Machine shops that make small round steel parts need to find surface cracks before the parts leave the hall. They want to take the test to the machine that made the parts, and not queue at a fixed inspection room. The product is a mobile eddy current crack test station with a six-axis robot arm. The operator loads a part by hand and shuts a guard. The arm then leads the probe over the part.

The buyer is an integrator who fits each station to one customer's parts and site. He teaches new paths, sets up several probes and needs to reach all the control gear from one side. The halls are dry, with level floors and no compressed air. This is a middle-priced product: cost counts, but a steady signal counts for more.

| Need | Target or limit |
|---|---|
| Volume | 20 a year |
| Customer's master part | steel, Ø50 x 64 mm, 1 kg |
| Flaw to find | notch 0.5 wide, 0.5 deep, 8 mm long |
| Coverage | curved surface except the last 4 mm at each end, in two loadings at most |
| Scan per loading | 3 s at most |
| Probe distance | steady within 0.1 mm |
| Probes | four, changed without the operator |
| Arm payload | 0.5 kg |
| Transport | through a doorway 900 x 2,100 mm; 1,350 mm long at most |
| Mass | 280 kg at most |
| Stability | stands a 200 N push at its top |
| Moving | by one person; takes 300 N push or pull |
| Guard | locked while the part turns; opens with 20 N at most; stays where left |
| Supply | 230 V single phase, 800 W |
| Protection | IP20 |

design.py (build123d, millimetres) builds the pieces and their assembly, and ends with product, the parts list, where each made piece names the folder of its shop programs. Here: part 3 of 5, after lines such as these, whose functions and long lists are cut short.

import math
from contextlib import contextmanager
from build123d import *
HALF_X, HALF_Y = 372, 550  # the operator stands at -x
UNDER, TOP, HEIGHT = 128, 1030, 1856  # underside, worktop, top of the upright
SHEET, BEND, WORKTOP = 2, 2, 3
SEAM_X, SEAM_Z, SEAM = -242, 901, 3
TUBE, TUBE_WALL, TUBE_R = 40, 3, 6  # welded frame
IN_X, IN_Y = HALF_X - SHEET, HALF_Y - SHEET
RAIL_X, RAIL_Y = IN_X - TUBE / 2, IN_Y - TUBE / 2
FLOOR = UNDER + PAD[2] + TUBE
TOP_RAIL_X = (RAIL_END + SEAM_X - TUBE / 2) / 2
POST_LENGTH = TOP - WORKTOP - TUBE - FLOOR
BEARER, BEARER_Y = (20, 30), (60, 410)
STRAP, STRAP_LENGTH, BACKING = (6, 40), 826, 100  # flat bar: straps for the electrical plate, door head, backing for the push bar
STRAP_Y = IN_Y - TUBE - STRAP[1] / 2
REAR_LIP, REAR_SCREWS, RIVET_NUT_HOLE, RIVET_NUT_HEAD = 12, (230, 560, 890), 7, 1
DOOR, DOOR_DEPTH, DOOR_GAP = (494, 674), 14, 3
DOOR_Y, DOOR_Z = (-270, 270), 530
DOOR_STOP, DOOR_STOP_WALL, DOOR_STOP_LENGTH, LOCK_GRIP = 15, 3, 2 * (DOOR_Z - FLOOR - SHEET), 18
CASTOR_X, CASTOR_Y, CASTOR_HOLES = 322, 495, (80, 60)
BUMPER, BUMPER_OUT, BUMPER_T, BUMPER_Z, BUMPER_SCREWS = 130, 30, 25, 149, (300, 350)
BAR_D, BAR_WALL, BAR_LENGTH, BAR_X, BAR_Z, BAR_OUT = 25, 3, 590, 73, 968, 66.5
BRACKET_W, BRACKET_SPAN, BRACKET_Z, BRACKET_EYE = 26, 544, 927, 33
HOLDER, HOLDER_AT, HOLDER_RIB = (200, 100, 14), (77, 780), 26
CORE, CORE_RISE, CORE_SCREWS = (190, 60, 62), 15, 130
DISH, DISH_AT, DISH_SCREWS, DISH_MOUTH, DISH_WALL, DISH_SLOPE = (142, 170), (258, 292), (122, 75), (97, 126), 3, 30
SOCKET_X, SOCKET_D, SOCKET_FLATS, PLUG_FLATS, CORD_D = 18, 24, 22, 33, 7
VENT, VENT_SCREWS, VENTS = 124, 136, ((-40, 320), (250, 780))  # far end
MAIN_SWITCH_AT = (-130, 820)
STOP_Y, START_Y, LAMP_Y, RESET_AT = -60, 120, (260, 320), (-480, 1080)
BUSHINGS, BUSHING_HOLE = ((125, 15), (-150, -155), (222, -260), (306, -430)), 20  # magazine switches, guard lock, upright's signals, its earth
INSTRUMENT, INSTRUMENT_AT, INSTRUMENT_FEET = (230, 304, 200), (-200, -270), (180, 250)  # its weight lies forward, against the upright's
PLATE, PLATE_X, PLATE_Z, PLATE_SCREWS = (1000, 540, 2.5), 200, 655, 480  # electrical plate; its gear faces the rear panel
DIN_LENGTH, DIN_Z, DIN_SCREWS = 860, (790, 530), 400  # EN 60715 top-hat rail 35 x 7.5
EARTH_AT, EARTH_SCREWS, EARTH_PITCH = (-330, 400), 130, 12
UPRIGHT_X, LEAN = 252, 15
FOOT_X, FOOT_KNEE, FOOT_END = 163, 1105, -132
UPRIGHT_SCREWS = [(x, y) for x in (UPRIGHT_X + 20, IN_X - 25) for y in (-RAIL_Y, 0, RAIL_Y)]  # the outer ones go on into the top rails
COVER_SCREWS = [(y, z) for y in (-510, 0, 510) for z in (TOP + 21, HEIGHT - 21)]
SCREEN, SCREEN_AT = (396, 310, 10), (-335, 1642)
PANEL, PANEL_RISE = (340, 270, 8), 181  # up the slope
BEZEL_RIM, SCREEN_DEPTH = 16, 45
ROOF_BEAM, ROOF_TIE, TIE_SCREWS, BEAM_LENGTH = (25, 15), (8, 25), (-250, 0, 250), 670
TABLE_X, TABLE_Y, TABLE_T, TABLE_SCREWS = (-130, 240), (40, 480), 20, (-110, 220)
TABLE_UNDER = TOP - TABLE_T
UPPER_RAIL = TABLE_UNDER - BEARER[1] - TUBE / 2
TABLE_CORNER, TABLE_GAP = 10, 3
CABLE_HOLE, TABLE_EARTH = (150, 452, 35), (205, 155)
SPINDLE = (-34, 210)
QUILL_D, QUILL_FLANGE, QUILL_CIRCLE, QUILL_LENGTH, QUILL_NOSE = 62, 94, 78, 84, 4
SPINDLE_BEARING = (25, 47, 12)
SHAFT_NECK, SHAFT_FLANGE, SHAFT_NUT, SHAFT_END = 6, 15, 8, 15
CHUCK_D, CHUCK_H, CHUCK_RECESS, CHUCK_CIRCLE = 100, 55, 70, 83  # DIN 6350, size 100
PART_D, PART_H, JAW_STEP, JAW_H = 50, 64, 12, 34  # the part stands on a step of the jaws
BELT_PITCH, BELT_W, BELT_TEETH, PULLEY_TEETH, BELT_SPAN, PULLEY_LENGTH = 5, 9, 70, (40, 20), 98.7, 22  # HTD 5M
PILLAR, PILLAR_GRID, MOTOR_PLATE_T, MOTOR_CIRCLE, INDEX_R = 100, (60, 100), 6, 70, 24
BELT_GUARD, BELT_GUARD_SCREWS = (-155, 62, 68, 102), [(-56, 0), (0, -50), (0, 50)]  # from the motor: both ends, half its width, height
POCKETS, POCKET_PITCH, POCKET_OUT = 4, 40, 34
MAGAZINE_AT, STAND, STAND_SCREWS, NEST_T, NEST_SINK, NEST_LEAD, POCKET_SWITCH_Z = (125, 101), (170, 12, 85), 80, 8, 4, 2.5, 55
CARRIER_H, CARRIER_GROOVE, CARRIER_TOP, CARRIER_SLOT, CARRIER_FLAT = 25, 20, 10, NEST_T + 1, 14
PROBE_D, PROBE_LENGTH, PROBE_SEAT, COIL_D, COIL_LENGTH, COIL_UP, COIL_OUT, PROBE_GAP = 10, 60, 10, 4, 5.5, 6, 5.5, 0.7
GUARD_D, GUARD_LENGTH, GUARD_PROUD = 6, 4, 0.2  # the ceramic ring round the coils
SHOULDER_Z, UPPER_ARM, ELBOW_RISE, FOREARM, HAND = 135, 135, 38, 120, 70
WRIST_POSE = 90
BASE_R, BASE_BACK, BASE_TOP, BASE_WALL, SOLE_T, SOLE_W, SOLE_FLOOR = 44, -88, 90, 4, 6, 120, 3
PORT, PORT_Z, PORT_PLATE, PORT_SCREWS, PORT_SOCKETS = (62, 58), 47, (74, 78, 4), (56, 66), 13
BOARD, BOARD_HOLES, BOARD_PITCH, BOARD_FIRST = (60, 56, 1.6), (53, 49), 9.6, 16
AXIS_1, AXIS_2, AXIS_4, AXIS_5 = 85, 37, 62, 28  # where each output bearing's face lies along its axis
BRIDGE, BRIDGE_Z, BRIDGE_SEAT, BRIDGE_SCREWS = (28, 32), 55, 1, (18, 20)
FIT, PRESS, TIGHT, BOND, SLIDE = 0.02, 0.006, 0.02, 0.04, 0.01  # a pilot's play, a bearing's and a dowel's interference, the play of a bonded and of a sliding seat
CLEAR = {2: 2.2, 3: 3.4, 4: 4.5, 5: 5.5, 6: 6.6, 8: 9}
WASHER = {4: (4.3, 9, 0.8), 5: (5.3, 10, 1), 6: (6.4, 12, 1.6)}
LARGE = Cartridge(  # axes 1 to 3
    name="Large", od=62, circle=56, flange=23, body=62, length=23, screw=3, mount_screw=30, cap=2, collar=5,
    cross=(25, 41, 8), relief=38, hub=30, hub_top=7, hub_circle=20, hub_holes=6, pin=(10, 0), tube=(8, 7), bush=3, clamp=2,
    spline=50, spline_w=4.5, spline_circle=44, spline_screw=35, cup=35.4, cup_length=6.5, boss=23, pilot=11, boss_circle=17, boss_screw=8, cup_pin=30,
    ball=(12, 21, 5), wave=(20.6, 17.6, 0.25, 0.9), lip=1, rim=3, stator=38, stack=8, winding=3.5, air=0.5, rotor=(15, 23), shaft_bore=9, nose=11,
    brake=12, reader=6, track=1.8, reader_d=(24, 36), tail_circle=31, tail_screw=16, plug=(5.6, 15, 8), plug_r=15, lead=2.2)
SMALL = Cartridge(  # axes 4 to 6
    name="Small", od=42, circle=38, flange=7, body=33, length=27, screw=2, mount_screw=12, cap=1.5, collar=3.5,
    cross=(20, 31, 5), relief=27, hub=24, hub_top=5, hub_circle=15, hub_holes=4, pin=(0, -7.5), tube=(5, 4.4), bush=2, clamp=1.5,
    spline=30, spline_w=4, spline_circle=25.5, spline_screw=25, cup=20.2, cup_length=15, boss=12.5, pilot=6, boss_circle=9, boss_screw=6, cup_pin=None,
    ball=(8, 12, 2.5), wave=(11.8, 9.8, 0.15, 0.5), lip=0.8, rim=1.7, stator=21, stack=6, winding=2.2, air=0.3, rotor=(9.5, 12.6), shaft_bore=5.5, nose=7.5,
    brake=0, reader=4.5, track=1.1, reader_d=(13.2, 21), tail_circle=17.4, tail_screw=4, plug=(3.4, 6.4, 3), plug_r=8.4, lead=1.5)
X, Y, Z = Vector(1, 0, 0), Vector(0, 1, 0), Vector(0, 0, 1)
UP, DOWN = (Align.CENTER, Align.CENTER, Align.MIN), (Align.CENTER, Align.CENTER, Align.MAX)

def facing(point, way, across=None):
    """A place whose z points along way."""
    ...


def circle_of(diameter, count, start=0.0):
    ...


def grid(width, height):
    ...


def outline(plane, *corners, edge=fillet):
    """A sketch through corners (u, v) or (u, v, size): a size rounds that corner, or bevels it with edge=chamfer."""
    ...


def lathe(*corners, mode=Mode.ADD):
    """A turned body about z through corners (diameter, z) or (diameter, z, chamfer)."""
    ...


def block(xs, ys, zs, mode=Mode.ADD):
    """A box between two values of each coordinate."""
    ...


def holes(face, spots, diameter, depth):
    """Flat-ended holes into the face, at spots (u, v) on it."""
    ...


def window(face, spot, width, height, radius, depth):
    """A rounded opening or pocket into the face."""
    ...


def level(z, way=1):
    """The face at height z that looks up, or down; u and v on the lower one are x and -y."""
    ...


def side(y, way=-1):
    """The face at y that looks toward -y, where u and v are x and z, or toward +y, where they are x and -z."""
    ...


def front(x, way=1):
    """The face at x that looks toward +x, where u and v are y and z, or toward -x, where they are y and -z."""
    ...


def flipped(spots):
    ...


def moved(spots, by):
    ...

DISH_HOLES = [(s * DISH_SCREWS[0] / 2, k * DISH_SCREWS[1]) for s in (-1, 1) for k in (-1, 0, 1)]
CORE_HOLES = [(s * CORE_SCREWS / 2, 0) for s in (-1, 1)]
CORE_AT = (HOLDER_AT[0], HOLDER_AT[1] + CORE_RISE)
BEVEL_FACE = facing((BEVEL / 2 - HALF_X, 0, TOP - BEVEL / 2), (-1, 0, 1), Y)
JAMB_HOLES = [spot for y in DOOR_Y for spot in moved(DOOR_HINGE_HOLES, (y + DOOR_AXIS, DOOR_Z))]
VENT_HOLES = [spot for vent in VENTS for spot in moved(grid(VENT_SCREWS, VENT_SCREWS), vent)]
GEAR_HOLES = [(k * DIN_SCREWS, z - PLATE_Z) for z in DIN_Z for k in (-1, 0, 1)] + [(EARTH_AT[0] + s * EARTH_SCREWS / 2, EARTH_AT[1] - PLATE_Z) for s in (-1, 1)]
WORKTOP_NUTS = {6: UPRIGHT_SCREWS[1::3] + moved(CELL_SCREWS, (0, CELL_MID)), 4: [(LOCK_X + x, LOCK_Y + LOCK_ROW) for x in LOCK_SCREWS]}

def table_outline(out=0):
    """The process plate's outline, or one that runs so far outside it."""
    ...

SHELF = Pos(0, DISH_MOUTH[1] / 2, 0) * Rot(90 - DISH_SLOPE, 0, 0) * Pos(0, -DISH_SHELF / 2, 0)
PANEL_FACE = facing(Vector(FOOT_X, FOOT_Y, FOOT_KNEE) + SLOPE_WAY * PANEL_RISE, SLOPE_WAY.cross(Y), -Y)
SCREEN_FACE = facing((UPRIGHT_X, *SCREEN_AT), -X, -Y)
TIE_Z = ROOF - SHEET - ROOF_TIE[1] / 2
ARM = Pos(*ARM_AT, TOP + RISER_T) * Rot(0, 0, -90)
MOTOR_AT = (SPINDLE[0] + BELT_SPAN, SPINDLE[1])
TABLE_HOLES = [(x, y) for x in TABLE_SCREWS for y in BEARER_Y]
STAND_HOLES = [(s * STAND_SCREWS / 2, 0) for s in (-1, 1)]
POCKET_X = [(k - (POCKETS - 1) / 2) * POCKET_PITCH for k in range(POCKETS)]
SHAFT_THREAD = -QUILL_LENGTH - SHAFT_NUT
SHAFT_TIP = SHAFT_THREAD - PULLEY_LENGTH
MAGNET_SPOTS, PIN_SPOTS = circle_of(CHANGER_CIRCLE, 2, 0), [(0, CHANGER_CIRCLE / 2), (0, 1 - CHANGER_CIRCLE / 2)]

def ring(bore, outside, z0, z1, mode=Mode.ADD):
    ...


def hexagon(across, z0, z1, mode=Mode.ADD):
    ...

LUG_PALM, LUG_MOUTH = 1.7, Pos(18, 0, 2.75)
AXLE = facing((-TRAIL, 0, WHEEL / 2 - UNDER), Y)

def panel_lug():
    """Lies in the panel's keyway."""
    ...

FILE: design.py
def make_tube_plug(bore, length, head):
    with BuildPart() as plug:
        lathe((0, 0), (bore - 5, 0), (bore - 5, -length), (bore - 3, -length), (bore - 3, 0), (BAR_D, 0), (BAR_D, head, head / 2), (0, head))
        for z in (-length / 3, -0.6 * length, -0.85 * length):  # the ribs that grip
            ring(bore - 4, bore + 0.6, z, z + 0.6)
    return plug.part


def make_grommet(hole, ways):
    """A rubber plug with a closed top, which grips the hole's wall and each cable that pierces it."""
    with BuildPart() as plug:
        lathe((0, 2.5), (hole + 8, 2.5, 1.5), (hole + 8, 0), (hole + 0.6, 0), (hole + 0.6, -6), (hole - 2, -8), (hole - 4, -8), (hole - 4, 0), (0, 0))
        for x, y, d in ways:
            holes(level(2.5), [(x, y)], d, 2.5)
    return plug.part


def make_table_seal():  # its head lies on plate and worktop, its stem is squeezed between them
    with BuildPart() as seal:
        extrude(table_outline(TABLE_GAP + 4), 1.5)
        extrude(table_outline(-4), 1.5, mode=Mode.SUBTRACT)
        extrude(table_outline(TABLE_GAP + 0.3), -6)
        extrude(table_outline(-0.3), -6, mode=Mode.SUBTRACT)
    return seal.part


CLIP_EYE = Pos(0, 0, 3.6)


def make_lead_clip():  # the lead runs along x
    with BuildPart() as clip:
        extrude(outline(Plane.XY, *[(*corner, 2) for corner in circle_of(17, 4, 45)]), 1.4)
        with Locations(CLIP_EYE * front(0)):
            Cylinder(2.5, 5)
            Cylinder(1.3, 5, mode=Mode.SUBTRACT)
    return clip.part


def make_din_rail():
    with BuildPart() as rail:
        half = [(13.5, 0), (13.5, 6.5), (17.5, 6.5), (17.5, 7.5), (12.5, 7.5), (12.5, 1)]
        extrude(outline(Plane.YZ, *half, *[(-u, v) for u, v in half[::-1]]), DIN_LENGTH / 2, both=True)
        holes(level(1), [(k * DIN_SCREWS, 0) for k in (-1, 0, 1)], CLEAR[4], 1)
    return rail.part


def make_rail_unit(width, height, depth):
    """Control gear that clips on the rail, with a row of terminals above and below."""
    h, shelf = height / 2, min(40, depth - 10)
    with BuildPart() as unit:
        half = [(17.5, 7.5), (17.5, 6.5), (16.9, 6.5), (17.6, 4), (h, 4), (h, shelf), (h - 14, shelf), (h - 14, depth, 2)]
        extrude(outline(Plane.YZ, *half, *[(-c[0], *c[1:]) for c in half[::-1]]), width / 2, both=True)
        with Locations((0, 0, shelf)), GridLocations(10, height - 14, min(int(width // 10), 8), 2):
            Cylinder(2.5, 4, align=DOWN, mode=Mode.SUBTRACT)
    return unit.part


def make_earth_bar():
    with BuildPart() as bar:
        Box(EARTH_SCREWS + 20, 12, 8, align=UP)
        holes(level(8), [(s * EARTH_SCREWS / 2, 0) for s in (-1, 1)], CLEAR[4], 8)
    return bar.part


def make_instrument():
    depth, width, height = INSTRUMENT
    with BuildPart() as case:
        with BuildSketch(Plane.YZ):
            with Locations((0, height / 2 + 8)):
                RectangleRounded(width, height, 10)
        extrude(amount=depth / 2, both=True)
        window(front(-depth / 2, -1), (0, -height / 2 - 8), width - 30, height - 30, 4, 4)
        with Locations(*grid(*INSTRUMENT_FEET)):
            Cylinder(11, 8, align=UP)
        holes(level(0, -1), grid(*INSTRUMENT_FEET), 5, 12)
    return case.part


def make_proximity_switch():  # it senses at z = 0
    with BuildPart() as switch:
        lathe((0, 0), (8, 0, 0.5), (8, -40), (6, -40), (5, -46), (0, -46))
    return switch.part


# ---------------------------------------------------------------- bought: spindle
JAW_AT = (60, 180, 300)


def jaw_foot(play):
    half = [(6 + play, CHUCK_H), (6 + play, CHUCK_H - 5 + play), (9 + play, CHUCK_H - 5 + play), (9 + play, CHUCK_H - 10)]
    return half + [(-u, v) for u, v in half[::-1]]


def make_chuck():
    with BuildPart() as chuck:
        lathe((22, 3), (CHUCK_RECESS, 3), (CHUCK_RECESS, 0), (CHUCK_D, 0, 1), (CHUCK_D, CHUCK_H, 1.5), (22, CHUCK_H))
        holes(level(CHUCK_H), circle_of(CHUCK_CIRCLE, 3), CLEAR[8], CHUCK_H)
        holes(level(CHUCK_H), circle_of(CHUCK_CIRCLE, 3), 13.6, 12)
        for angle in JAW_AT:
            extrude(outline(Plane.YZ.rotated((0, 0, angle)), *jaw_foot(0.12)), CHUCK_D, mode=Mode.SUBTRACT)
        with Locations((0, 0, 22)), PolarLocations(CHUCK_D / 2, 3, 30):  # the key's squares
            Box(16, 8, 8, mode=Mode.SUBTRACT)
    return chuck.part


def make_chuck_jaw():
    r = PART_D / 2
    with BuildPart() as jaw:
        extrude(outline(Plane.YZ.offset(r), *jaw_foot(0)), 24)
        steps = [(r - 6, 0), (r + 24, 0), (r + 24, 5), (r + 16, 5), (r + 16, 11), (r + 9, 11), (r + 9, JAW_H), (r, JAW_H), (r, JAW_STEP), (r - 6, JAW_STEP)]
        extrude(outline(Plane.XZ, *moved(steps, (0, CHUCK_H))), 6, both=True)
    return jaw.part


def make_chuck_key():  # a ratchet, as a T-bar would strike the table; it lies on its back
    with BuildPart() as key:
        extrude(outline(Plane.XY, (0, -8), (150, -8, 6), (150, 8, 6), (0, 8)), 9)
        lathe((0, 0), (28, 0, 1), (28, 15, 1), (12, 15), (12, 45), (0, 45))
        block((-3.9, 3.9), (-3.9, 3.9), (45, 55))
    return key.part


def make_master_part():
    with BuildPart() as part:
        lathe((0, 0), (PART_D, 0, 1), (PART_D, PART_H, 1), (0, PART_H))
        window(front(PART_D / 2), (0, PART_H - 18), 0.5, 8, 0.2, 0.5)  # the reference flaw
    return part.part


def make_coil_guard():  # stands ahead of the coils, and takes a chip or a rub in their place
    with BuildPart() as guard:
        lathe((COIL_D, 0), (GUARD_D - BOND, 0), (GUARD_D - BOND, GUARD_LENGTH, 0.6), (COIL_D, GUARD_LENGTH))
    return guard.part


def make_spindle_locknut():
    with BuildPart() as nut:
        lathe((25, 0), (38, 0, 0.5), (38, 5), (31.5, 7), (25, 7))
        with PolarLocations(19, 4):
            Box(4, 5, 14, mode=Mode.SUBTRACT)
    return nut.part


def make_spindle_motor():  # its flange's face is z = 0
    with BuildPart() as motor:
        with BuildSketch():
            RectangleRounded(60, 60, 5)
        extrude(amount=-6)
        with BuildSketch():
            Rectangle(60, 60)
            with Locations(*grid(60, 60)):
                RectangleRounded(22, 22, 5, mode=Mode.SUBTRACT)
        extrude(amount=-100)
        ring(0, 50, 0, 3)
        with Locations(front(30)), Locations((-9, -60), (9, -88)):  # plugs for the windings and the encoder
            Cylinder(7, 22, align=UP)
        holes(level(3), [(0, 0)], 14.1, 15)
        holes(level(-12), [(0, 0)], 30, 60)
        holes(level(0), circle_of(MOTOR_CIRCLE, 4, 45), CLEAR[5], 6)
    return motor.part


def make_spindle_motor_shaft():
    with BuildPart() as shaft:
        lathe((0, 30), (14, 30, 0.5), (14, -12.1), (29, -12.1), (29, -71.9), (0, -71.9))
        block((6.5, 8), (-5, 5), (8, 30), Mode.SUBTRACT)
    return shaft.part


PITCH_R = [teeth * BELT_PITCH / (2 * math.pi) for teeth in PULLEY_TEETH]
BELT_LEAN = math.asin((PITCH_R[0] - PITCH_R[1]) / BELT_SPAN)
BELT_RUN = BELT_SPAN * math.cos(BELT_LEAN)
BELT_WRAP = PITCH_R[1] * (math.pi - 2 * BELT_LEAN)
LAND, TOOTH_R, TOOTH_IN = 0.57, 1.45, 1.1


def on_belt(s, inward):
    """The point s along the pitch line from the top of the large pulley, and inward of it."""
    large, small = (r - inward for r in PITCH_R)
    start = math.pi / 2 - BELT_LEAN
    if s < BELT_RUN:
        return large * math.cos(start) + s * math.cos(BELT_LEAN), large * math.sin(start) - s * math.sin(BELT_LEAN)
    if s < BELT_RUN + BELT_WRAP:
        angle = start - (s - BELT_RUN) / PITCH_R[1]
        return BELT_SPAN + small * math.cos(angle), small * math.sin(angle)
    if s < 2 * BELT_RUN + BELT_WRAP:
        x, y = on_belt(2 * BELT_RUN + BELT_WRAP - s - 1e-6, inward)
        return x, -y
    angle = -start - (s - 2 * BELT_RUN - BELT_WRAP) / PITCH_R[0]
    return large * math.cos(angle), large * math.sin(angle)


BELT_TOOTH_AT = [(BELT_RUN + BELT_WRAP / 2 + k * BELT_PITCH) % (BELT_TEETH * BELT_PITCH) for k in range(BELT_TEETH)]


def make_spindle_belt():
    with BuildPart() as belt:
        with BuildSketch():
            for inward, mode in ((-1.17, Mode.ADD), (LAND, Mode.SUBTRACT)):
                a, b = on_belt(0, inward), on_belt(BELT_RUN, inward)
                with BuildLine():
                    Line(a, b)
                    ThreePointArc(b, (BELT_SPAN + PITCH_R[1] - inward, 0), (b[0], -b[1]))
                    Line((b[0], -b[1]), (a[0], -a[1]))
                    ThreePointArc((a[0], -a[1]), (inward - PITCH_R[0], 0), a)
                make_face(mode=mode)
            with Locations(*[on_belt(s, TOOTH_IN) for s in BELT_TOOTH_AT]):
                Circle(TOOTH_R)
        extrude(amount=BELT_W / 2, both=True)
    return belt.part


def make_pulley(which, bore, hub):  # its hub's end is z = 0, its set screw points along x
    tips = 2 * (PITCH_R[which] - LAND)
    with BuildPart() as pulley:
        lathe((bore, 0), (hub, 0), (hub, 8), (tips + 5, 8), (tips + 5, 9.5), (tips, 9.5), (tips, 20.5), (tips + 5, 20.5), (tips + 5, PULLEY_LENGTH), (bore, PULLEY_LENGTH))
        with Locations((0, 0, 9.5)), PolarLocations(PITCH_R[which] - TOOTH_IN, PULLEY_TEETH[which]):
            Cylinder(TOOTH_R + 0.15, 11, align=UP, mode=Mode.SUBTRACT)
        holes(front(hub / 2), [(0, 4)], 4, hub / 2)
    return pulley.part


def make_motor_pillar():
    with BuildPart() as pillar:
        hexagon(12, -PILLAR, 0)
        lathe((0, 0), (6, 0), (6, 12, 0.6), (0, 12))
        holes(level(-PILLAR, -1), [(0, 0)], 6, 14)
    return pillar.part


# ---------------------------------------------------------------- bought: units to their data sheets
EMERGENCY_STOP_D = 22  # threaded body in the hole
EMERGENCY_STOP_COLLAR = 29.5  # collar diameter
EMERGENCY_STOP_COLLAR_H = 11  # collar height
EMERGENCY_STOP_HEAD = 40  # mushroom head diameter
EMERGENCY_STOP_HEAD_H = 19  # head height
EMERGENCY_STOP_RISE = 39  # head's top above the panel, without a key
EMERGENCY_STOP_TRAVEL = 5  # travel to the latch
EMERGENCY_STOP_KEY_D = 0  # lock barrel in the head, 0 for twist release
EMERGENCY_STOP_PANEL = 2  # panel thickness that it is drawn for
EMERGENCY_STOP_MAX_PANEL = 5  # thickest panel
EMERGENCY_STOP_NUT = 29  # fixing ring diameter
EMERGENCY_STOP_NUT_H = 6  # fixing ring height
EMERGENCY_STOP_DEEP = 47  # depth behind the panel's front, without solder tabs
EMERGENCY_STOP_BLOCK_W = 10  # width of one contact block
EMERGENCY_STOP_BLOCK_L = 38  # length of the contact blocks
EMERGENCY_STOP_BLOCKS = 2  # contact blocks side by side
EMERGENCY_STOP_SCREW = 5.5  # head of a terminal screw, turned from behind (0: solder tabs)
EMERGENCY_STOP_TERM_W = 0  # solder tab's width (0: screw terminals)
EMERGENCY_STOP_TERM_T = 0  # solder tab's thickness
EMERGENCY_STOP_TERM_L = 0  # solder tab's length


def make_emergency_stop_body():
    with BuildPart() as body:
        Cylinder(EMERGENCY_STOP_COLLAR / 2, EMERGENCY_STOP_COLLAR_H, align=(Align.CENTER, Align.CENTER, Align.MIN))
        fillet(body.edges().group_by(Axis.Z)[-1], 1.2)
        Cylinder(EMERGENCY_STOP_D / 2, EMERGENCY_STOP_MAX_PANEL + EMERGENCY_STOP_NUT_H + 2, rotation=(180, 0, 0), align=(Align.CENTER, Align.CENTER, Align.MIN))
        with Locations((0, 0, EMERGENCY_STOP_COLLAR_H)):
            Cylinder(0.41 * EMERGENCY_STOP_D + 0.15, 2 * EMERGENCY_STOP_TRAVEL + 2, mode=Mode.SUBTRACT)  # the head's stem slides here
        panel_lug()
    return body.part


def make_emergency_stop_head():
    with BuildPart() as head:
        with Locations((0, 0, EMERGENCY_STOP_RISE - EMERGENCY_STOP_HEAD_H / 2)):
            Cylinder(EMERGENCY_STOP_HEAD / 2, EMERGENCY_STOP_HEAD_H)
        fillet(head.edges().group_by(Axis.Z)[-1], 0.5 * EMERGENCY_STOP_HEAD_H)
        fillet(head.edges().group_by(Axis.Z)[0], 1.5)
        with Locations((0, 0, EMERGENCY_STOP_COLLAR_H - 0.8)):
            Cylinder(0.41 * EMERGENCY_STOP_D, EMERGENCY_STOP_RISE - EMERGENCY_STOP_COLLAR_H - 2, align=(Align.CENTER, Align.CENTER, Align.MIN))
        if EMERGENCY_STOP_KEY_D:
            with Locations((0, 0, EMERGENCY_STOP_RISE - 1)):
                Cylinder(EMERGENCY_STOP_KEY_D / 2, 5, align=(Align.CENTER, Align.CENTER, Align.MIN))
            with Locations((0, 0, EMERGENCY_STOP_RISE + 4)):
                Box(2, 0.55 * EMERGENCY_STOP_KEY_D, 6, mode=Mode.SUBTRACT)  # keyway
        else:
            with BuildSketch(Plane.XY.offset(EMERGENCY_STOP_RISE)):  # arrows that show the way to turn
                for a in (0, 120, 240):
                    SlotArc(CenterArc((0, 0), 0.19 * EMERGENCY_STOP_HEAD, a, 60), 0.035 * EMERGENCY_STOP_HEAD)
                    with Locations(Location((0.19 * EMERGENCY_STOP_HEAD * math.cos(math.radians(a)), 0.19 * EMERGENCY_STOP_HEAD * math.sin(math.radians(a)), 0), (0, 0, a + 30))):
                        RegularPolygon(0.07 * EMERGENCY_STOP_HEAD, 3)
            extrude(amount=-0.7, mode=Mode.SUBTRACT)
    return head.part


def make_emergency_stop_nut():
    with BuildPart() as nut:
        with Locations((0, 0, -EMERGENCY_STOP_PANEL - EMERGENCY_STOP_NUT_H / 2)):
            Cylinder(EMERGENCY_STOP_NUT / 2, EMERGENCY_STOP_NUT_H)
            with PolarLocations(EMERGENCY_STOP_NUT / 2, 12):
                Cylinder(0.05 * EMERGENCY_STOP_NUT, EMERGENCY_STOP_NUT_H, mode=Mode.SUBTRACT)
            Cylinder(EMERGENCY_STOP_D / 2, EMERGENCY_STOP_NUT_H, mode=Mode.SUBTRACT)
    return nut.part


def make_emergency_stop_contacts():
    top = -EMERGENCY_STOP_MAX_PANEL - EMERGENCY_STOP_NUT_H - 2
    with BuildPart() as contacts:
        with Locations((0, 0, top - 3)):
            Box(EMERGENCY_STOP_COLLAR, EMERGENCY_STOP_COLLAR, 6)  # coupling on the body's end
        fillet(contacts.edges().filter_by(Axis.Z), 2)
        with Locations((0, 0, (top - 6 - EMERGENCY_STOP_DEEP) / 2)):
            with GridLocations(EMERGENCY_STOP_BLOCK_W, 0, EMERGENCY_STOP_BLOCKS, 1):
                Box(EMERGENCY_STOP_BLOCK_W - 0.3, EMERGENCY_STOP_BLOCK_L, EMERGENCY_STOP_DEEP + top - 6)
        if EMERGENCY_STOP_SCREW:
            with GridLocations(EMERGENCY_STOP_BLOCK_W, EMERGENCY_STOP_BLOCK_L, EMERGENCY_STOP_BLOCKS, 2):
                with Locations((0, 0, 8 - EMERGENCY_STOP_DEEP)):
                    Box(4.5, 12, 4.5, mode=Mode.SUBTRACT)  # the wire goes in at the block's end
            with GridLocations(EMERGENCY_STOP_BLOCK_W, EMERGENCY_STOP_BLOCK_L - 10, EMERGENCY_STOP_BLOCKS, 2):
                with Locations((0, 0, -EMERGENCY_STOP_DEEP)):
                    Cylinder(EMERGENCY_STOP_SCREW / 2 + 0.5, 6, mode=Mode.SUBTRACT)
                with Locations((0, 0, 2.2 - EMERGENCY_STOP_DEEP)):
                    Cylinder(EMERGENCY_STOP_SCREW / 2, 2.4)  # terminal screw, sunk
                with Locations((0, 0, 1 - EMERGENCY_STOP_DEEP)):
                    Box(EMERGENCY_STOP_SCREW, 1, 1.6, mode=Mode.SUBTRACT)
        else:
            with Locations((0, 0, -EMERGENCY_STOP_DEEP - EMERGENCY_STOP_TERM_L / 2)):
                with GridLocations(EMERGENCY_STOP_BLOCK_W, EMERGENCY_STOP_BLOCK_L - 1.6 * EMERGENCY_STOP_TERM_W, EMERGENCY_STOP_BLOCKS, 2):
                    Box(EMERGENCY_STOP_TERM_W, EMERGENCY_STOP_TERM_T, EMERGENCY_STOP_TERM_L)
    return contacts.part


CROSSED_ROLLER_BEARING_D = 25  # bore
CROSSED_ROLLER_BEARING_OD = 41  # outer diameter
CROSSED_ROLLER_BEARING_B = 8  # width
CROSSED_ROLLER_BEARING_PITCH = 32.7  # rollers' circle
CROSSED_ROLLER_BEARING_ROLLER = 3.0  # roller diameter, about
CROSSED_ROLLER_BEARING_SEAM = 41  # diameter at which the split shows


def make_crossed_roller_bearing_outer_ring():
    p, h, c = CROSSED_ROLLER_BEARING_PITCH / 2, CROSSED_ROLLER_BEARING_ROLLER * 0.707, CROSSED_ROLLER_BEARING_B / 2
    with BuildPart() as ring:
        with BuildSketch(Plane.XZ):
            with BuildLine():  # the V is the rollers' track
                Polyline((p + 0.25, 0), (CROSSED_ROLLER_BEARING_OD / 2, 0), (CROSSED_ROLLER_BEARING_OD / 2, CROSSED_ROLLER_BEARING_B), (p + 0.25, CROSSED_ROLLER_BEARING_B), (p + 0.25, c + h), (p + 0.25 + h, c), (p + 0.25, c - h), close=True)
            make_face()
        revolve(axis=Axis.Z)
        chamfer(ring.edges().filter_by(GeomType.CIRCLE).group_by(SortBy.RADIUS)[-1], CROSSED_ROLLER_BEARING_B * 0.05)
        with BuildSketch(Plane.XZ):  # the seam, if this is the split ring
            with Locations((CROSSED_ROLLER_BEARING_SEAM / 2, c)):
                Rectangle(0.8, CROSSED_ROLLER_BEARING_B * 0.04)
        revolve(axis=Axis.Z, mode=Mode.SUBTRACT)
    return ring.part


def make_crossed_roller_bearing_inner_ring():
    p, h, c = CROSSED_ROLLER_BEARING_PITCH / 2, CROSSED_ROLLER_BEARING_ROLLER * 0.707, CROSSED_ROLLER_BEARING_B / 2
    with BuildPart() as ring:
        with BuildSketch(Plane.XZ):
            with BuildLine():  # the row of crossed rollers is drawn as one ridge on this ring
                Polyline((CROSSED_ROLLER_BEARING_D / 2, 0), (p - 0.25, 0), (p - 0.25, c - h), (p, c - h), (p + h, c), (p, c + h), (p - 0.25, c + h), (p - 0.25, CROSSED_ROLLER_BEARING_B), (CROSSED_ROLLER_BEARING_D / 2, CROSSED_ROLLER_BEARING_B), close=True)
            make_face()
        revolve(axis=Axis.Z)
        chamfer(ring.edges().filter_by(GeomType.CIRCLE).group_by(SortBy.RADIUS)[0], CROSSED_ROLLER_BEARING_B * 0.05)
        with BuildSketch(Plane.XZ):  # the seam, if this is the split ring
            with Locations((CROSSED_ROLLER_BEARING_SEAM / 2, c)):
                Rectangle(0.8, CROSSED_ROLLER_BEARING_B * 0.04)
        revolve(axis=Axis.Z, mode=Mode.SUBTRACT)
    return ring.part


GAS_SPRING_L = 245  # length extended, between the balls' middles
GAS_SPRING_STROKE = 90  # stroke
GAS_SPRING_ROD = 6  # rod diameter
GAS_SPRING_TUBE = 15  # tube diameter
GAS_SPRING_BODY = 120  # tube length
GAS_SPRING_BALL = 8  # ball diameter
GAS_SPRING_RISE = 9  # ball's middle above the bracket
GAS_SPRING_HEAD = 13  # socket's outer diameter
GAS_SPRING_SHANK = 8  # socket's shank diameter
GAS_SPRING_END = 16  # ball's middle to the shank's end
GAS_SPRING_TH = 6  # stud's thread
GAS_SPRING_TL = 10  # length of the stud's thread
GAS_SPRING_HEX = 8  # across the stud's flats


def gas_spring_socket(x, way):
    with BuildPart() as socket:  # a ball socket at x, its shank pointing along way
        with Locations((x, 0, GAS_SPRING_RISE - 0.3 * GAS_SPRING_BALL)):
            Cylinder(GAS_SPRING_HEAD / 2, GAS_SPRING_BALL, align=(Align.CENTER, Align.CENTER, Align.MIN))
        fillet(socket.faces().sort_by(Axis.Z)[-1].edges(), 0.15 * GAS_SPRING_BALL)
        with Locations(Location((x + way * 0.4 * GAS_SPRING_HEAD, 0, GAS_SPRING_RISE), (0, 90 * way, 0))):
            Cylinder(GAS_SPRING_SHANK / 2, GAS_SPRING_END - 0.4 * GAS_SPRING_HEAD, align=(Align.CENTER, Align.CENTER, Align.MIN))
        with Locations((x, 0, GAS_SPRING_RISE)):
            Sphere(GAS_SPRING_BALL / 2 + 0.1, mode=Mode.SUBTRACT)
    return socket.part


def make_gas_spring_stud():
    up, down = (Align.CENTER, Align.CENTER, Align.MIN), (Align.CENTER, Align.CENTER, Align.MAX)
    with BuildPart() as stud:
        with BuildSketch():
            RegularPolygon(GAS_SPRING_HEX / 2, 6, major_radius=False)
        extrude(amount=0.35 * GAS_SPRING_RISE)
        Cylinder(0.27 * GAS_SPRING_BALL, GAS_SPRING_RISE, align=up)
        Cylinder(GAS_SPRING_TH / 2, GAS_SPRING_TL, align=down)
        with Locations((0, 0, GAS_SPRING_RISE)):
            Sphere(GAS_SPRING_BALL / 2)
    return stud.part


def make_gas_spring_tube():
    with BuildPart() as tube:
        with Locations(Location((GAS_SPRING_END, 0, GAS_SPRING_RISE), (0, 90, 0))):
            Cylinder(GAS_SPRING_TUBE / 2, GAS_SPRING_BODY, align=(Align.CENTER, Align.CENTER, Align.MIN))
        fillet(tube.faces().sort_by(Axis.X)[0].edges(), 0.2 * GAS_SPRING_TUBE)
        fillet(tube.faces().sort_by(Axis.X)[-1].edges(), 0.1 * GAS_SPRING_TUBE)
        with Locations(Location((GAS_SPRING_END + GAS_SPRING_BODY - 0.6 * GAS_SPRING_TUBE, 0, GAS_SPRING_RISE), (0, 90, 0))):
            Torus(GAS_SPRING_TUBE / 2 + 0.6, 1.2, mode=Mode.SUBTRACT)  # the groove rolled in to hold the rod's guide
        with Locations(Location((GAS_SPRING_END + GAS_SPRING_BODY, 0, GAS_SPRING_RISE), (0, 90, 0))):
            Cylinder(GAS_SPRING_ROD / 2 + 0.1, GAS_SPRING_BODY - 6, align=(Align.CENTER, Align.CENTER, Align.MAX), mode=Mode.SUBTRACT)
        add(gas_spring_socket(0, 1))
    return tube.part


def make_gas_spring_rod():
    with BuildPart() as rod:
        with Locations(Location((GAS_SPRING_L - GAS_SPRING_END, 0, GAS_SPRING_RISE), (0, 90, 0))):
            Cylinder(GAS_SPRING_ROD / 2, GAS_SPRING_L - 2 * GAS_SPRING_END - 8 - GAS_SPRING_STROKE, align=(Align.CENTER, Align.CENTER, Align.MAX))  # its inner end stops short of the tube's end when pushed in
        add(gas_spring_socket(GAS_SPRING_L, -1))
    return rod.part


# ---------------------------------------------------------------- layout: every copy's place, body and step of assembly
PLACES, BODIES, JOINS, SCREWS, LUGS, STEPS = {}, {"frame": []}, [], {}, {}, [[]]
HOME = Location()


def way(frame, direction):
    """A direction of that frame, in the station's."""
    return (frame * Pos(direction)).position - frame.position


def listed(vector):
    return [round(v, 4) + 0 for v in Vector(vector)]


def copy(piece, at, body="frame"):
    PLACES.setdefault(piece, []).append(at)
    name = f"{piece}-{len(PLACES[piece])}"
    BODIES.setdefault(body, []).append(name)
    return name


def put(names, direction, travel):
    STEPS[-1].append({"put": names, "from": listed(direction), "travel": travel})
    return names


def by_way_of(*moves):
    """The last step's way in goes on by these straight moves, from the place outward."""
    step = STEPS[-1][-1]
    step["path"] = [listed(Vector(step.pop("from")) * step.pop("travel")), *map(listed, moves)]


def fit(piece, at, direction=Z, travel=60, body="frame", to=(), by="weld"):
    """Places one copy, which comes from that direction, and joins it to others."""
    name, = put([copy(piece, at, body)], direction, travel)
    join(name, to, by)
    return name


def unit(at, direction, travel, *parts):
    """Places the pieces of a bought unit in one step; each is a name, or (name, body)."""
    return put([copy(p, at) if isinstance(p, str) else copy(p[0], at, p[1]) for p in parts], direction, travel)


def join(name, others, by):
    JOINS.extend([name, other, by] for other in ([others] if isinstance(others, str) else others))


def screw(kind, size, length, face, spots=((0, 0),), body="frame", washer=False, lock=None):
    """Cap and set screws, all under M4 and what shakes have thread lock; in the clear hood, which it would crack, a dry nylon patch serves."""
    lock = "thread lock" if kind in ("Cap", "Set") or size < 4 else lock
    piece, out = f"{kind} screw M{size}x{length}" + (f" with {lock}" if lock else ""), way(face, Z)
    SCREWS[piece] = (kind, size, length)
    if washer:
        put([copy(f"Washer M{size}", face * Pos(*spot), body) for spot in spots], out, 5)
    return put([copy(piece, face * Pos(*spot, WASHER[size][2] if washer else 0), body) for spot in spots], out, length + 4)


def clinch(sheet, size, face, spots, body="frame"):
    """Self-clinching nuts, pressed into the sheet from that face."""
    join(sheet, put([copy(f"Clinch nut M{size}", face * Pos(*spot), body) for spot in spots], way(face, Z), 5), "press")


def lug(name, at, body="frame"):
    """An earth wire's lug on its toothed washer; gives the face that the nut or screw bears on."""
    fit("Toothed washer", at, way(at, Z), 15, body)
    fit("Earth lug", at * Pos(0, 0, 0.7), way(at, Z), 15, body)
    LUGS[name] = at * Pos(0, 0, 0.7) * LUG_MOUTH
    return at * Pos(0, 0, 0.7 + LUG_PALM)


def earth_stud(sheet, at, body="frame"):
    """Welded on before the sheet is coated, and masked; lug and nut follow after."""
    join(sheet, fit("Earth stud", at, way(at, Z), 15, body), "weld")
    fit("Earth nut", lug(sheet, at * Pos(0, 0, 1), body), way(at, Z), 15, body)

def bearing(piece, at, direction, outer, inner):
    return unit(at, direction, 30, (f"{piece} outer ring", outer), (f"{piece} inner ring", inner))


@contextmanager
def aside(name, direction, travel):
    """What is placed inside is built on the bench, and then goes in as one."""
    STEPS.append([])
    yield
    steps = STEPS.pop()
    STEPS[-1].append({"group": name, "steps": steps})
    put(["@" + name], direction, travel)


def copies(piece, shape):
    return [at * shape for at in PLACES[piece]]


def panel_device(at, wall, *parts):
    unit(at, way(at, Z), 60, *parts)
    fit("Panel nut", at * Pos(0, 0, -wall - 6), way(at, -Z), 45)


def lay_out_body():
    """The welded cabinet (MIG on the tubes, TIG stitches on the sheets), coated as one."""
    low, ends = FLOOR - TUBE / 2, (-1, 1)
    rails = [fit("Base rail", facing((0, s * RAIL_Y, low), s * -X, s * Y), s * Y) for s in ends]
    sills = [fit("Long rail", facing((s * RAIL_X, 0, low), Y, -Z), to=rails) for s in ends]
    for i, s in enumerate(ends):
        for j, t in enumerate(ends):
            fit("Castor pad", Pos(s * CASTOR_X, t * CASTOR_Y, UNDER), -Z, to=[sills[i], rails[j]])
    posts = {piece: [fit(piece, Pos(x, s * RAIL_Y, FLOOR + POST_LENGTH / 2), to=rail) for s, rail in zip(ends, rails)] for piece, x in (("Front post", SEAM_X), ("Rear post", RAIL_X))}
    floor = fit("Floor pan", Pos(0, 0, FLOOR), Z, 900, to=rails + sills)
    uppers = [fit("Long rail", facing((x, 0, UPPER_RAIL), Y, -Z), to=posts[piece]) for piece, x in (("Front post", SEAM_X), ("Rear post", RAIL_X))]
    for y in BEARER_Y:
        fit("Table bearer", Pos((RAIL_X + SEAM_X) / 2, y, TABLE_UNDER), to=uppers)
    tops = [fit("Top rail", facing((TOP_RAIL_X, s * RAIL_Y, TOP - WORKTOP - TUBE / 2), X), to=[p[j] for p in posts.values()]) for j, s in enumerate(ends)]
    for s, rail in zip(ends, tops):
        fit("Plate strap", Pos(PLATE_X - PLATE[2] - STRAP[0] / 2, s * STRAP_Y, FLOOR + SHEET), Z, 900, to=[floor, rail])
    with aside("worktop", Z, 60):
        top = fit("Worktop", Pos(0, 0, TOP), to=tops)
        for size, spots in WORKTOP_NUTS.items():
            clinch(top, size, level(TOP - WORKTOP, -1), flipped(spots))
    backing = fit("Bar backing", Pos(SEAM_X + (TUBE + STRAP[1]) / 2, STRAP[0] / 2 - IN_Y, TOP - WORKTOP - TUBE), -Y, to=posts["Front post"][0])
    for j, (piece, s, spots) in enumerate((("Near end panel", -1, flipped(moved(DISH_HOLES, DISH_AT))), ("Far end panel", 1, VENT_HOLES))):
        with aside(piece.lower(), s * Y, 60):
            panel = fit(piece, Pos(0, s * HALF_Y, 0), to=[rails[j], tops[j], *[p[j] for p in posts.values()]] + [backing] * (s < 0))
            clinch(panel, 4, side(s * IN_Y, -s), spots)
    with aside("front frame", -X, 200):
        frame = fit("Front frame", HOME, to=rails + posts["Front post"])
        clinch(frame, 4, front(-IN_X), JAMB_HOLES)
        head = fit("Door head", Pos(STRAP[1] / 2 - IN_X, 0, DOOR_Z + DOOR_STOP_LENGTH / 2), X, 150, to=frame)
        for y in DOOR_Y:
            fit("Door stop", Pos(DOOR_STOP - IN_X, y - DOOR[0] / 2 - DOOR_GAP - DOOR_STOP_WALL - 1, DOOR_Z) * Rot(0, 0, 90), X, to=[frame, head, floor])
    with aside("console", -X, 200):
        console = fit("Console", HOME, to=top)
        for s, rail in zip(ends, tops):
            fit("Console end", Pos(0, s * (HALF_Y - SHEET / 2), 0), s * Y, to=[console, rail])
    earth_stud(frame, facing((-IN_X, 0, FLOOR + 55), X, -Z))
    for s, post in zip(ends, posts["Rear post"]):  # set by pulling their necks into a collar
        join(post, put([copy("Rivet nut", facing((IN_X, s * RAIL_Y, z), X)) for z in REAR_SCREWS], X, 15), "crimp")


def lay_out_upright():
    with aside("upright", Z, 450):
        shell = fit("Upright shell", HOME)
        clinch(shell, 4, front(IN_X - SHEET, -1), flipped(COVER_SCREWS[1::2]))
        ends = [fit(piece, Pos(0, s * (HALF_Y - SHEET / 2), 0), s * Y, to=shell) for piece, s in (("Upright near end", -1), ("Upright far end", 1))]
        clinch(fit("Upright sill", HOME, X, 100, to=ends), 4, front(IN_X - SHEET, -1), flipped(COVER_SCREWS[::2]))
        foot = fit("Foot front", HOME, -X, 120, to=[ends[0], shell])
        fit("Foot side", Pos(0, FOOT_END - SHEET / 2, 0), Y, to=[foot, shell])
        earth_stud(shell, facing((UPRIGHT_X + SHEET, BUSHINGS[3][1], 1460), X, -Z))
        for piece, face, size in (("Instrument screen", SCREEN_FACE, SCREEN), ("Operator panel", PANEL_FACE, PANEL)):
            join(*unit(face, way(face, Z), 80, piece, piece + " glass"), "glue")
            screw("Button", 4, 8, face * level(-SHEET, -1), grid(size[0] - BEZEL_RIM, size[1] - 2 * BEZEL_RIM))
        panel_device(facing((FOOT_X, *RESET_AT), -X), SHEET, "Push button", "Button cap")
    screw("Button", 6, 12, level(TOP + SHEET), UPRIGHT_SCREWS, washer=True)
    by_way_of(Z * 50, X * 150)
    screw("Button", 6, 10, CELL * front(UPRIGHT_X + SHEET), [(y, TIE_Z) for y in TIE_SCREWS])


CASTORS = [(-1, -1, 96), (1, -1, 120), (-1, 1, 90), (1, 1, 90)]  # corner, and how it is swivelled
DISH_FACE = facing((DISH_AT[0], -HALF_Y, DISH_AT[1]), -Y)
SOCKETS = [DISH_FACE * SHELF * Pos(s * SOCKET_X, 0, 0) for s in (-1, 1)]
PLUG_AT = facing((112, 18.5 - HALF_Y - CORE[2], CORE_AT[1] + (CORE[1] + PLUG_FLATS) / 2), -X, Y)


def castor_frame(k):
    s, t, swivel = CASTORS[k]
    return Pos(s * CASTOR_X, t * CASTOR_Y, UNDER) * Rot(0, 0, swivel)


def lay_out_fittings():
    for k, (s, t, _) in enumerate(CASTORS):
        seat_at, fork = Pos(s * CASTOR_X, t * CASTOR_Y, UNDER), castor_frame(k)
        kind = "Braked castor" if t < 0 else "Castor"
        put([copy(f"{kind} plate", seat_at), copy(f"{kind} fork", fork, f"castor {k + 1}"), copy(f"{kind} wheel", fork * AXLE, f"wheel {k + 1}")], -Z, 40)
        for hand in (-1, 1):
            screw("Cap", 8, 12, seat_at * level(-3, -1), [spot for spot in grid(*CASTOR_HOLES) if spot[0] * hand > 0])
            by_way_of(X * hand * 70)
        bumper = facing((s * HALF_X, t * HALF_Y, BUMPER_Z), s * t * Z, s * X)
        fit("Bumper", bumper, t * Y, 120)
        screw("Cap", 5, 25, bumper * side(BUMPER_OUT - 13, 1), [(x - HALF_X, 0) for x in BUMPER_SCREWS])
    brackets = [BAR_X + s * BRACKET_SPAN / 2 for s in (-1, 1)]
    with aside("push bar", -Y, 60):
        bar = fit("Push bar", facing((BAR_X, -HALF_Y - BAR_OUT, BAR_Z), X))
        for x, s in zip(brackets, (-1, 1)):
            fit("Bar bracket", Pos(x, -HALF_Y, BRACKET_Z), s * X)
            screw("Set", 5, 8, facing((x, BAR_D / 2 + 8 - HALF_Y - BAR_OUT, BAR_Z), Y))
            fit("Bar plug", facing((BAR_X + s * BAR_LENGTH / 2, -HALF_Y - BAR_OUT, BAR_Z), s * X), s * X, 20, to=bar, by="press")
    screw("Cap", 8, 20, facing((brackets[0], STRAP[0] - IN_Y, BRACKET_Z), Y))
    by_way_of(Y * 100, X * 700)
    screw("Cap", 8, 16, facing((brackets[1], TUBE_WALL - IN_Y, BRACKET_Z), Y))
    by_way_of(Y * 80, X * 150)
    fit("Cord core", side(-HALF_Y) * Pos(*CORE_AT), -Y)
    fit("Cord holder", side(-HALF_Y - CORE[2]) * Pos(*HOLDER_AT), -Y)
    screw("Cap", 6, 70, side(-IN_Y, 1), flipped(moved(CORE_HOLES, CORE_AT)))
    by_way_of(Y * 110, X * 500)
    fit("Connector dish", DISH_FACE, -Y, 80)
    screw("Button", 4, 8, DISH_FACE * level(DISH_WALL), DISH_HOLES, washer=True)
    for piece, plug, at in zip(("Mains inlet", "Network socket"), ("Inlet plug", "Socket cap"), SOCKETS):
        socket = fit(piece, at, way(at, Z), 40)
        fit("Socket nut", at * Pos(0, 0, -DISH_WALL - 6), way(at, -Z), 25)
        by_way_of(Y * 100, X * 250)
        fit(plug, at, way(at, Z), 20, to=socket, by="press")  # pushed in and twisted to lock
    fit("Mains plug", PLUG_AT, to="Cord core-1", by="rests")
    for piece, (x, z) in zip(("Filter fan", "Outlet filter"), VENTS):
        fit(piece, facing((x, HALF_Y, z), Y), Y, 70)
        screw("Button", 4, 10, facing((x, HALF_Y + 6, z), Y), grid(VENT_SCREWS, VENT_SCREWS))
    panel_device(facing((MAIN_SWITCH_AT[0], HALF_Y, MAIN_SWITCH_AT[1]), Y), SHEET, "Main switch", "Main switch knob")
    stop = BEVEL_FACE * Pos(STOP_Y, 0, 0)
    unit(stop, way(stop, Z), 30, "Stop button", ("Stop button head", "stop head"))
    fit("Stop button nut", stop, way(stop, -Z), 45)
    fit("Stop button contacts", stop, way(stop, -Z), 20)
    by_way_of(-Z * 200, -X * 200)
    for y, parts in ((START_Y, ("Push button", "Button cap")), (LAMP_Y[0], ("Pass lamp",)), (LAMP_Y[1], ("Reject lamp",))):
        panel_device(BEVEL_FACE * Pos(y, 0, 0), SHEET, *parts)
    for piece, spot in zip(("Switch grommet", "Lock grommet"), BUSHINGS):
        fit(piece, Pos(*spot, TOP), Z, 20, to="Worktop-1", by="press")
    for spot in BUSHINGS[2:]:  # these two lie under the upright
        fit("Snap bushing", Pos(*spot, TOP), Z, 20, to="Worktop-1", by="snap")


# Control gear: width, height, depth, rail, places along it, grams, finish, what it is.
GEAR = {
    "PLC": (150, 100, 75, 0, [-300], 520, "dark grey plastic", "PLC 24 V, 14 inputs, 10 outputs, Ethernet"),
    "Safety controller": (45, 100, 120, 0, [-170], 240, "yellow plastic", "safety controller 24 V, 20 inputs, 4 safe outputs of 2 A with off-delay, manual reset"),
    "Standstill monitor": (23, 100, 114, 0, [-120], 170, "yellow plastic", "safe standstill monitor 24 V, two channels, senses the motor's phases"),
    "Ethernet switch": (45, 100, 80, 0, [-60], 250, "light grey plastic", "Ethernet switch 24 V, 5 ports"),
    "Control supply": (40, 125, 113, 0, [20], 600, "aluminium", "rail power supply 230 V to 24 V 5 A"),
    "Control terminals": (100, 60, 48, 0, [120], 220, "light grey plastic", "terminal blocks 2.5 mm2, 24 V, with fuses"),
    "Arm terminals": (40, 60, 48, 0, [230], 90, "light grey plastic", "terminal blocks 4 mm2, 24 V, motor and logic rails"),
    "Arm supply": (65, 125, 127, 0, [330], 1000, "aluminium", "rail power supply 230 V to 24 V 15 A, 22 A for 4 s, bears back-feed"),
    "Mains terminals": (60, 60, 48, 1, [-370], 130, "light grey plastic", "terminal blocks 2.5 mm2, 230 V, L N PE"),
    "Breaker": (36, 85, 70, 1, [-280], 240, "white plastic", "circuit breaker 230 V, C10, two poles, screw terminals"),
    "Mains filter": (70, 100, 80, 1, [-190], 450, "zinc steel", "mains filter 230 V 10 A, choke and capacitors, screw terminals"),
    "Spindle drive": (45, 160, 140, 1, [60], 900, "black plastic", "servo drive 230 V 200 W, safe torque off in two channels, with braking resistor"),
    "Contactor": (45, 80, 90, 1, [230, 290], 380, "dark grey plastic", "safety contactor 24 V DC 20 A, mirror contact, coil 24 V"),
}


def lay_out_electrics():
    """The plate is wired on the bench; with the rear panel off, every terminal lies within 150 of the opening."""
    def on_plate(y, z, out=0):
        return facing((PLATE_X + out, y, z), X)

    at = Pos(*INSTRUMENT_AT, FLOOR + SHEET)
    fit("Test instrument", at, Z, 20)
    screw("Button", 5, 10, at * level(-SHEET, -1), grid(*INSTRUMENT_FEET), lock="thread lock")
    with aside("electrical plate", X, 250):
        clinch(fit("Electrical plate", Pos(PLATE_X, 0, PLATE_Z)), 4, front(PLATE_X - PLATE[2], -1), flipped(moved(GEAR_HOLES, (0, PLATE_Z))))
        rails = [fit("DIN rail", on_plate(0, z), X) for z in DIN_Z]
        for z in DIN_Z:
            screw("Button", 4, 8, on_plate(0, z, 1), [(k * DIN_SCREWS, 0) for k in (-1, 0, 1)])
        for piece, (_, _, _, rail, places, *_) in GEAR.items():
            for y in places:
                fit(piece, on_plate(y, DIN_Z[rail]), X, 20, to=rails[rail], by="snap")
        fit("Earth bar", on_plate(*EARTH_AT), X)
        screw("Button", 4, 12, on_plate(*EARTH_AT, 8), [(s * EARTH_SCREWS / 2, 0) for s in (-1, 1)])
    screw("Button", 6, 10, front(PLATE_X), moved(grid(2 * STRAP_Y, PLATE_SCREWS), (0, PLATE_Z)))


QUILL = Pos(*SPINDLE, TOP + QUILL_NOSE)
CHUCK = QUILL * Pos(0, 0, SHAFT_NECK + SHAFT_FLANGE)
MOTOR_PLATE = Pos(*MOTOR_AT, TABLE_UNDER - PILLAR)
MOTOR = MOTOR_PLATE * Pos(0, 0, -MOTOR_PLATE_T)
INDEX_SWITCH = QUILL * Pos(INDEX_R, 0, SHAFT_TIP - SHEET - 1)
MAGAZINE = Pos(*MAGAZINE_AT, TOP)
POCKET_SWITCHES = [MAGAZINE * facing((x, POCKET_OUT - PROBE_D / 2 - 1, POCKET_SWITCH_Z), Y) for x in POCKET_X]
POCKET_FRAMES = [MAGAZINE * facing((x, POCKET_OUT, STAND[2] + NEST_T - NEST_SINK + CARRIER_TOP), -Z, -Y) for x in POCKET_X]
EMPTY_POCKET, POCKET_LIFT = 1, NEST_SINK + 0.5


def lay_out_table():
    with aside("process plate", Z, 260):
        table = fit("Process plate", Pos(0, 0, TOP))
        screw("Button", 6, 12, lug(table, facing((*TABLE_EARTH, TABLE_UNDER), -Z, -Y)))
        fit("Table grommet", Pos(*CABLE_HOLE[:2], TOP), Z, 20, to=table, by="press")
        housing = fit("Spindle housing", QUILL, -Z)
        screw("Cap", 6, 20, QUILL * level(-QUILL_NOSE - TABLE_T - 10, -1), circle_of(QUILL_CIRCLE, 4, 45))
        upper = bearing("Spindle bearing", QUILL * Pos(0, 0, -SPINDLE_BEARING[2]), Z, "frame", "spindle")
        shaft = fit("Spindle shaft", QUILL, Z, 130, "spindle")
        fit("Spindle spacer", QUILL * Pos(0, 0, SPINDLE_BEARING[2] - QUILL_LENGTH), -Z, 110, "spindle")
        lower = bearing("Spindle bearing", QUILL * Pos(0, 0, -QUILL_LENGTH), -Z, "frame", "spindle")
        join(housing, [upper[0], lower[0]], "press")
        join(shaft, [upper[1], lower[1]], "press")
        fit("Spindle locknut", QUILL * Pos(0, 0, -QUILL_LENGTH - 7), -Z, 40, "spindle")
        large, small = QUILL * level(SHAFT_THREAD, -1), MOTOR * Pos(0, 0, 8)
        put([copy("Motor pillar", Pos(*spot, TABLE_UNDER)) for spot in moved(grid(*PILLAR_GRID), MOTOR_AT)], -Z, 20)
        fit("Spindle pulley", large, -Z, 30, "spindle")
        screw("Set", 4, 6, large * front(SHAFT_END / 2 + 5.5), [(0, 4)], "spindle")
        fit("Index flag", QUILL * Pos(0, 0, SHAFT_TIP), -Z, 20, "spindle")
        screw("Cap", 5, 12, QUILL * level(SHAFT_TIP - SHEET, -1), body="spindle")
        with aside("spindle motor", -Z, 60):
            fit("Motor plate", MOTOR_PLATE)
            unit(MOTOR, -Z, 50, "Spindle motor", ("Spindle motor shaft", "spindle rotor"))
            screw("Cap", 5, 12, MOTOR * level(-6, -1), circle_of(MOTOR_CIRCLE, 4, 45))
            fit("Motor pulley", small, Z, 30, "spindle rotor")
            screw("Set", 4, 5, small * front(11.5), [(0, 4)], "spindle rotor")
            fit("Proximity switch", INDEX_SWITCH, -Z, 30)
            fit("Switch nut", Pos(INDEX_SWITCH.position.X, SPINDLE[1], MOTOR.position.Z - 4), -Z, 45)
        screw("Cap", 6, 16, MOTOR * level(0, -1), grid(*PILLAR_GRID))
        STEPS[-1].append({"put": [copy("Spindle belt", QUILL * Pos(0, 0, SHAFT_THREAD - 15))], "in_place": "wound"})  # endless, slipped on before the motor is drawn back
        fit("Belt guard", MOTOR, -Z, 220)
        screw("Button", 5, 10, MOTOR * level(-SHEET, -1), BELT_GUARD_SCREWS, lock="thread lock")
        fit("Magazine stand", MAGAZINE)
        screw("Cap", 5, 30, MAGAZINE * level(-TABLE_T, -1), STAND_HOLES)
    screw("Cap", 6, 20, level(TOP - 9), TABLE_HOLES)
    fit("Table seal", Pos(0, 0, TOP), Z, 100, to=table, by="press")
    with aside("chuck", Z, 30):
        fit("Chuck", CHUCK, body="spindle")
        for angle in JAW_AT:
            fit("Chuck jaw", CHUCK * Rot(0, 0, angle), way(Rot(0, 0, angle), X), 40, "spindle")
    screw("Cap", 8, 55, CHUCK * level(CHUCK_H - 12), circle_of(CHUCK_CIRCLE, 3), "spindle")
    fit("Master part", CHUCK * Pos(0, 0, CHUCK_H + JAW_STEP), Z, 50, "spindle")
    fit("Chuck key", Pos(0, -40, TOP), Z, 20, to="Worktop-1", by="rests")
    for at in POCKET_SWITCHES:
        fit("Proximity switch", at, -Y, 45)
        fit("Switch nut", at * Pos(0, 0, PROBE_D / 2 - 3 - POCKET_OUT - STAND[1] / 2), -Y, 20)
    fit("Magazine nest", MAGAZINE * Pos(0, 0, STAND[2]))
    screw("Cap", 5, 16, MAGAZINE * level(STAND[2] + NEST_T), STAND_HOLES, washer=True)
    for k, at in enumerate(POCKET_FRAMES):
        if k != EMPTY_POCKET:
            join(probe(at, Z, POCKET_LIFT, "frame")[0], "Magazine nest-1", "rests")
            by_way_of(Y * 45)


def probe(at, direction, travel, body):
    """A probe in its carrier."""
    tip = way(at, Z)
    sleeve_at = at * Pos(0, 0, CARRIER_H - PROBE_SEAT)
    with aside(f"probe {len(PLACES.get('Probe carrier', [])) + 1}", direction, travel):
        carrier = fit("Probe carrier", at, body=body)
        sleeve = fit("Probe sleeve", sleeve_at, tip, 20, body, carrier, "glue")
        face = sleeve_at * facing((COIL_OUT, 0, PROBE_LENGTH - COIL_UP), X)
        guard = fit("Coil guard", face * Pos(0, 0, GUARD_PROUD - GUARD_LENGTH), way(at, X), 10, body, sleeve, "glue")
        fit("Probe coils", face * Pos(0, 0, -COIL_LENGTH), way(at, X), 10, body, guard, "glue")
        fit("Carrier contacts", at, -tip, 10, body, carrier, "glue")
        keepers = [fit("Keeper", at * Pos(*spot), -tip, 10, body, carrier, "glue") for spot in MAGNET_SPOTS]
    return carrier, keepers


SHOULDER = ARM * Pos(0, 0, SHOULDER_Z)
ELBOW = SHOULDER * Pos(0, 0, UPPER_ARM)
FORE = ELBOW * Pos(0, 0, ELBOW_RISE)
WRIST = FORE * Pos(FOREARM, 0, 0) * Rot(0, WRIST_POSE, 0)
TOOL = WRIST * facing((HAND, 0, 0), X, Z)
PORT_FACE = ARM * facing((BASE_BACK, 0, PORT_Z), -X)
CLIPS = [ELBOW * facing((16, 0, ELBOW_RISE + SMALL.od / 2), Z, -X), SHOULDER * facing((-BRIDGE[0] / 2 + 0.03, 0, BRIDGE_Z), -X, -Z)]
BOARD_FRAMES = [PORT_FACE * level(-BOARD_FIRST - k * BOARD_PITCH, -1) for k in range(4)]

# Axes: cartridge, its frame, the link that houses it, the link on its hub, range, degrees a second, ratio, rated and peak N m.
AXES = {
    "base": (LARGE, ARM * level(AXIS_1), "frame", "shoulder", (-175, 175), 150, 100, 5.4, 16.6),
    "shoulder": (LARGE, SHOULDER * side(AXIS_2, 1), "shoulder", "upper arm", (-70, 90), 150, 100, 5.4, 16.6),
    "elbow": (LARGE, ELBOW * side(AXIS_2, 1), "elbow", "upper arm", (-135, 70), 180, 100, 5.4, 16.6),
    "forearm roll": (SMALL, FORE * front(AXIS_4), "elbow", "forearm", (-170, 170), 300, 100, 1.8, 2.5),
    "wrist bend": (SMALL, WRIST * side(AXIS_5, 1), "wrist", "forearm", (-115 - WRIST_POSE, 115 - WRIST_POSE), 300, 100, 1.8, 2.5),
    "flange roll": (SMALL, WRIST * front(HAND - SMALL.hub_top), "wrist", "flange", None, 500, 50, 1, 1.5),  # endless; with a probe's lead on it, the program keeps to half a turn each way
}
CHAIN = ["frame", "shoulder", "upper arm", "elbow", "forearm", "wrist", "flange"]
# A drive's housing is turned in its link so that its plug lies where its cables come.
DRIVE_FRAMES = {axis: at * Rot(0, 0, {"forearm roll": 60, "wrist bend": 30}.get(axis, 0)) for axis, (_, at, *_) in AXES.items()}
DRIVE_PARTS = {}
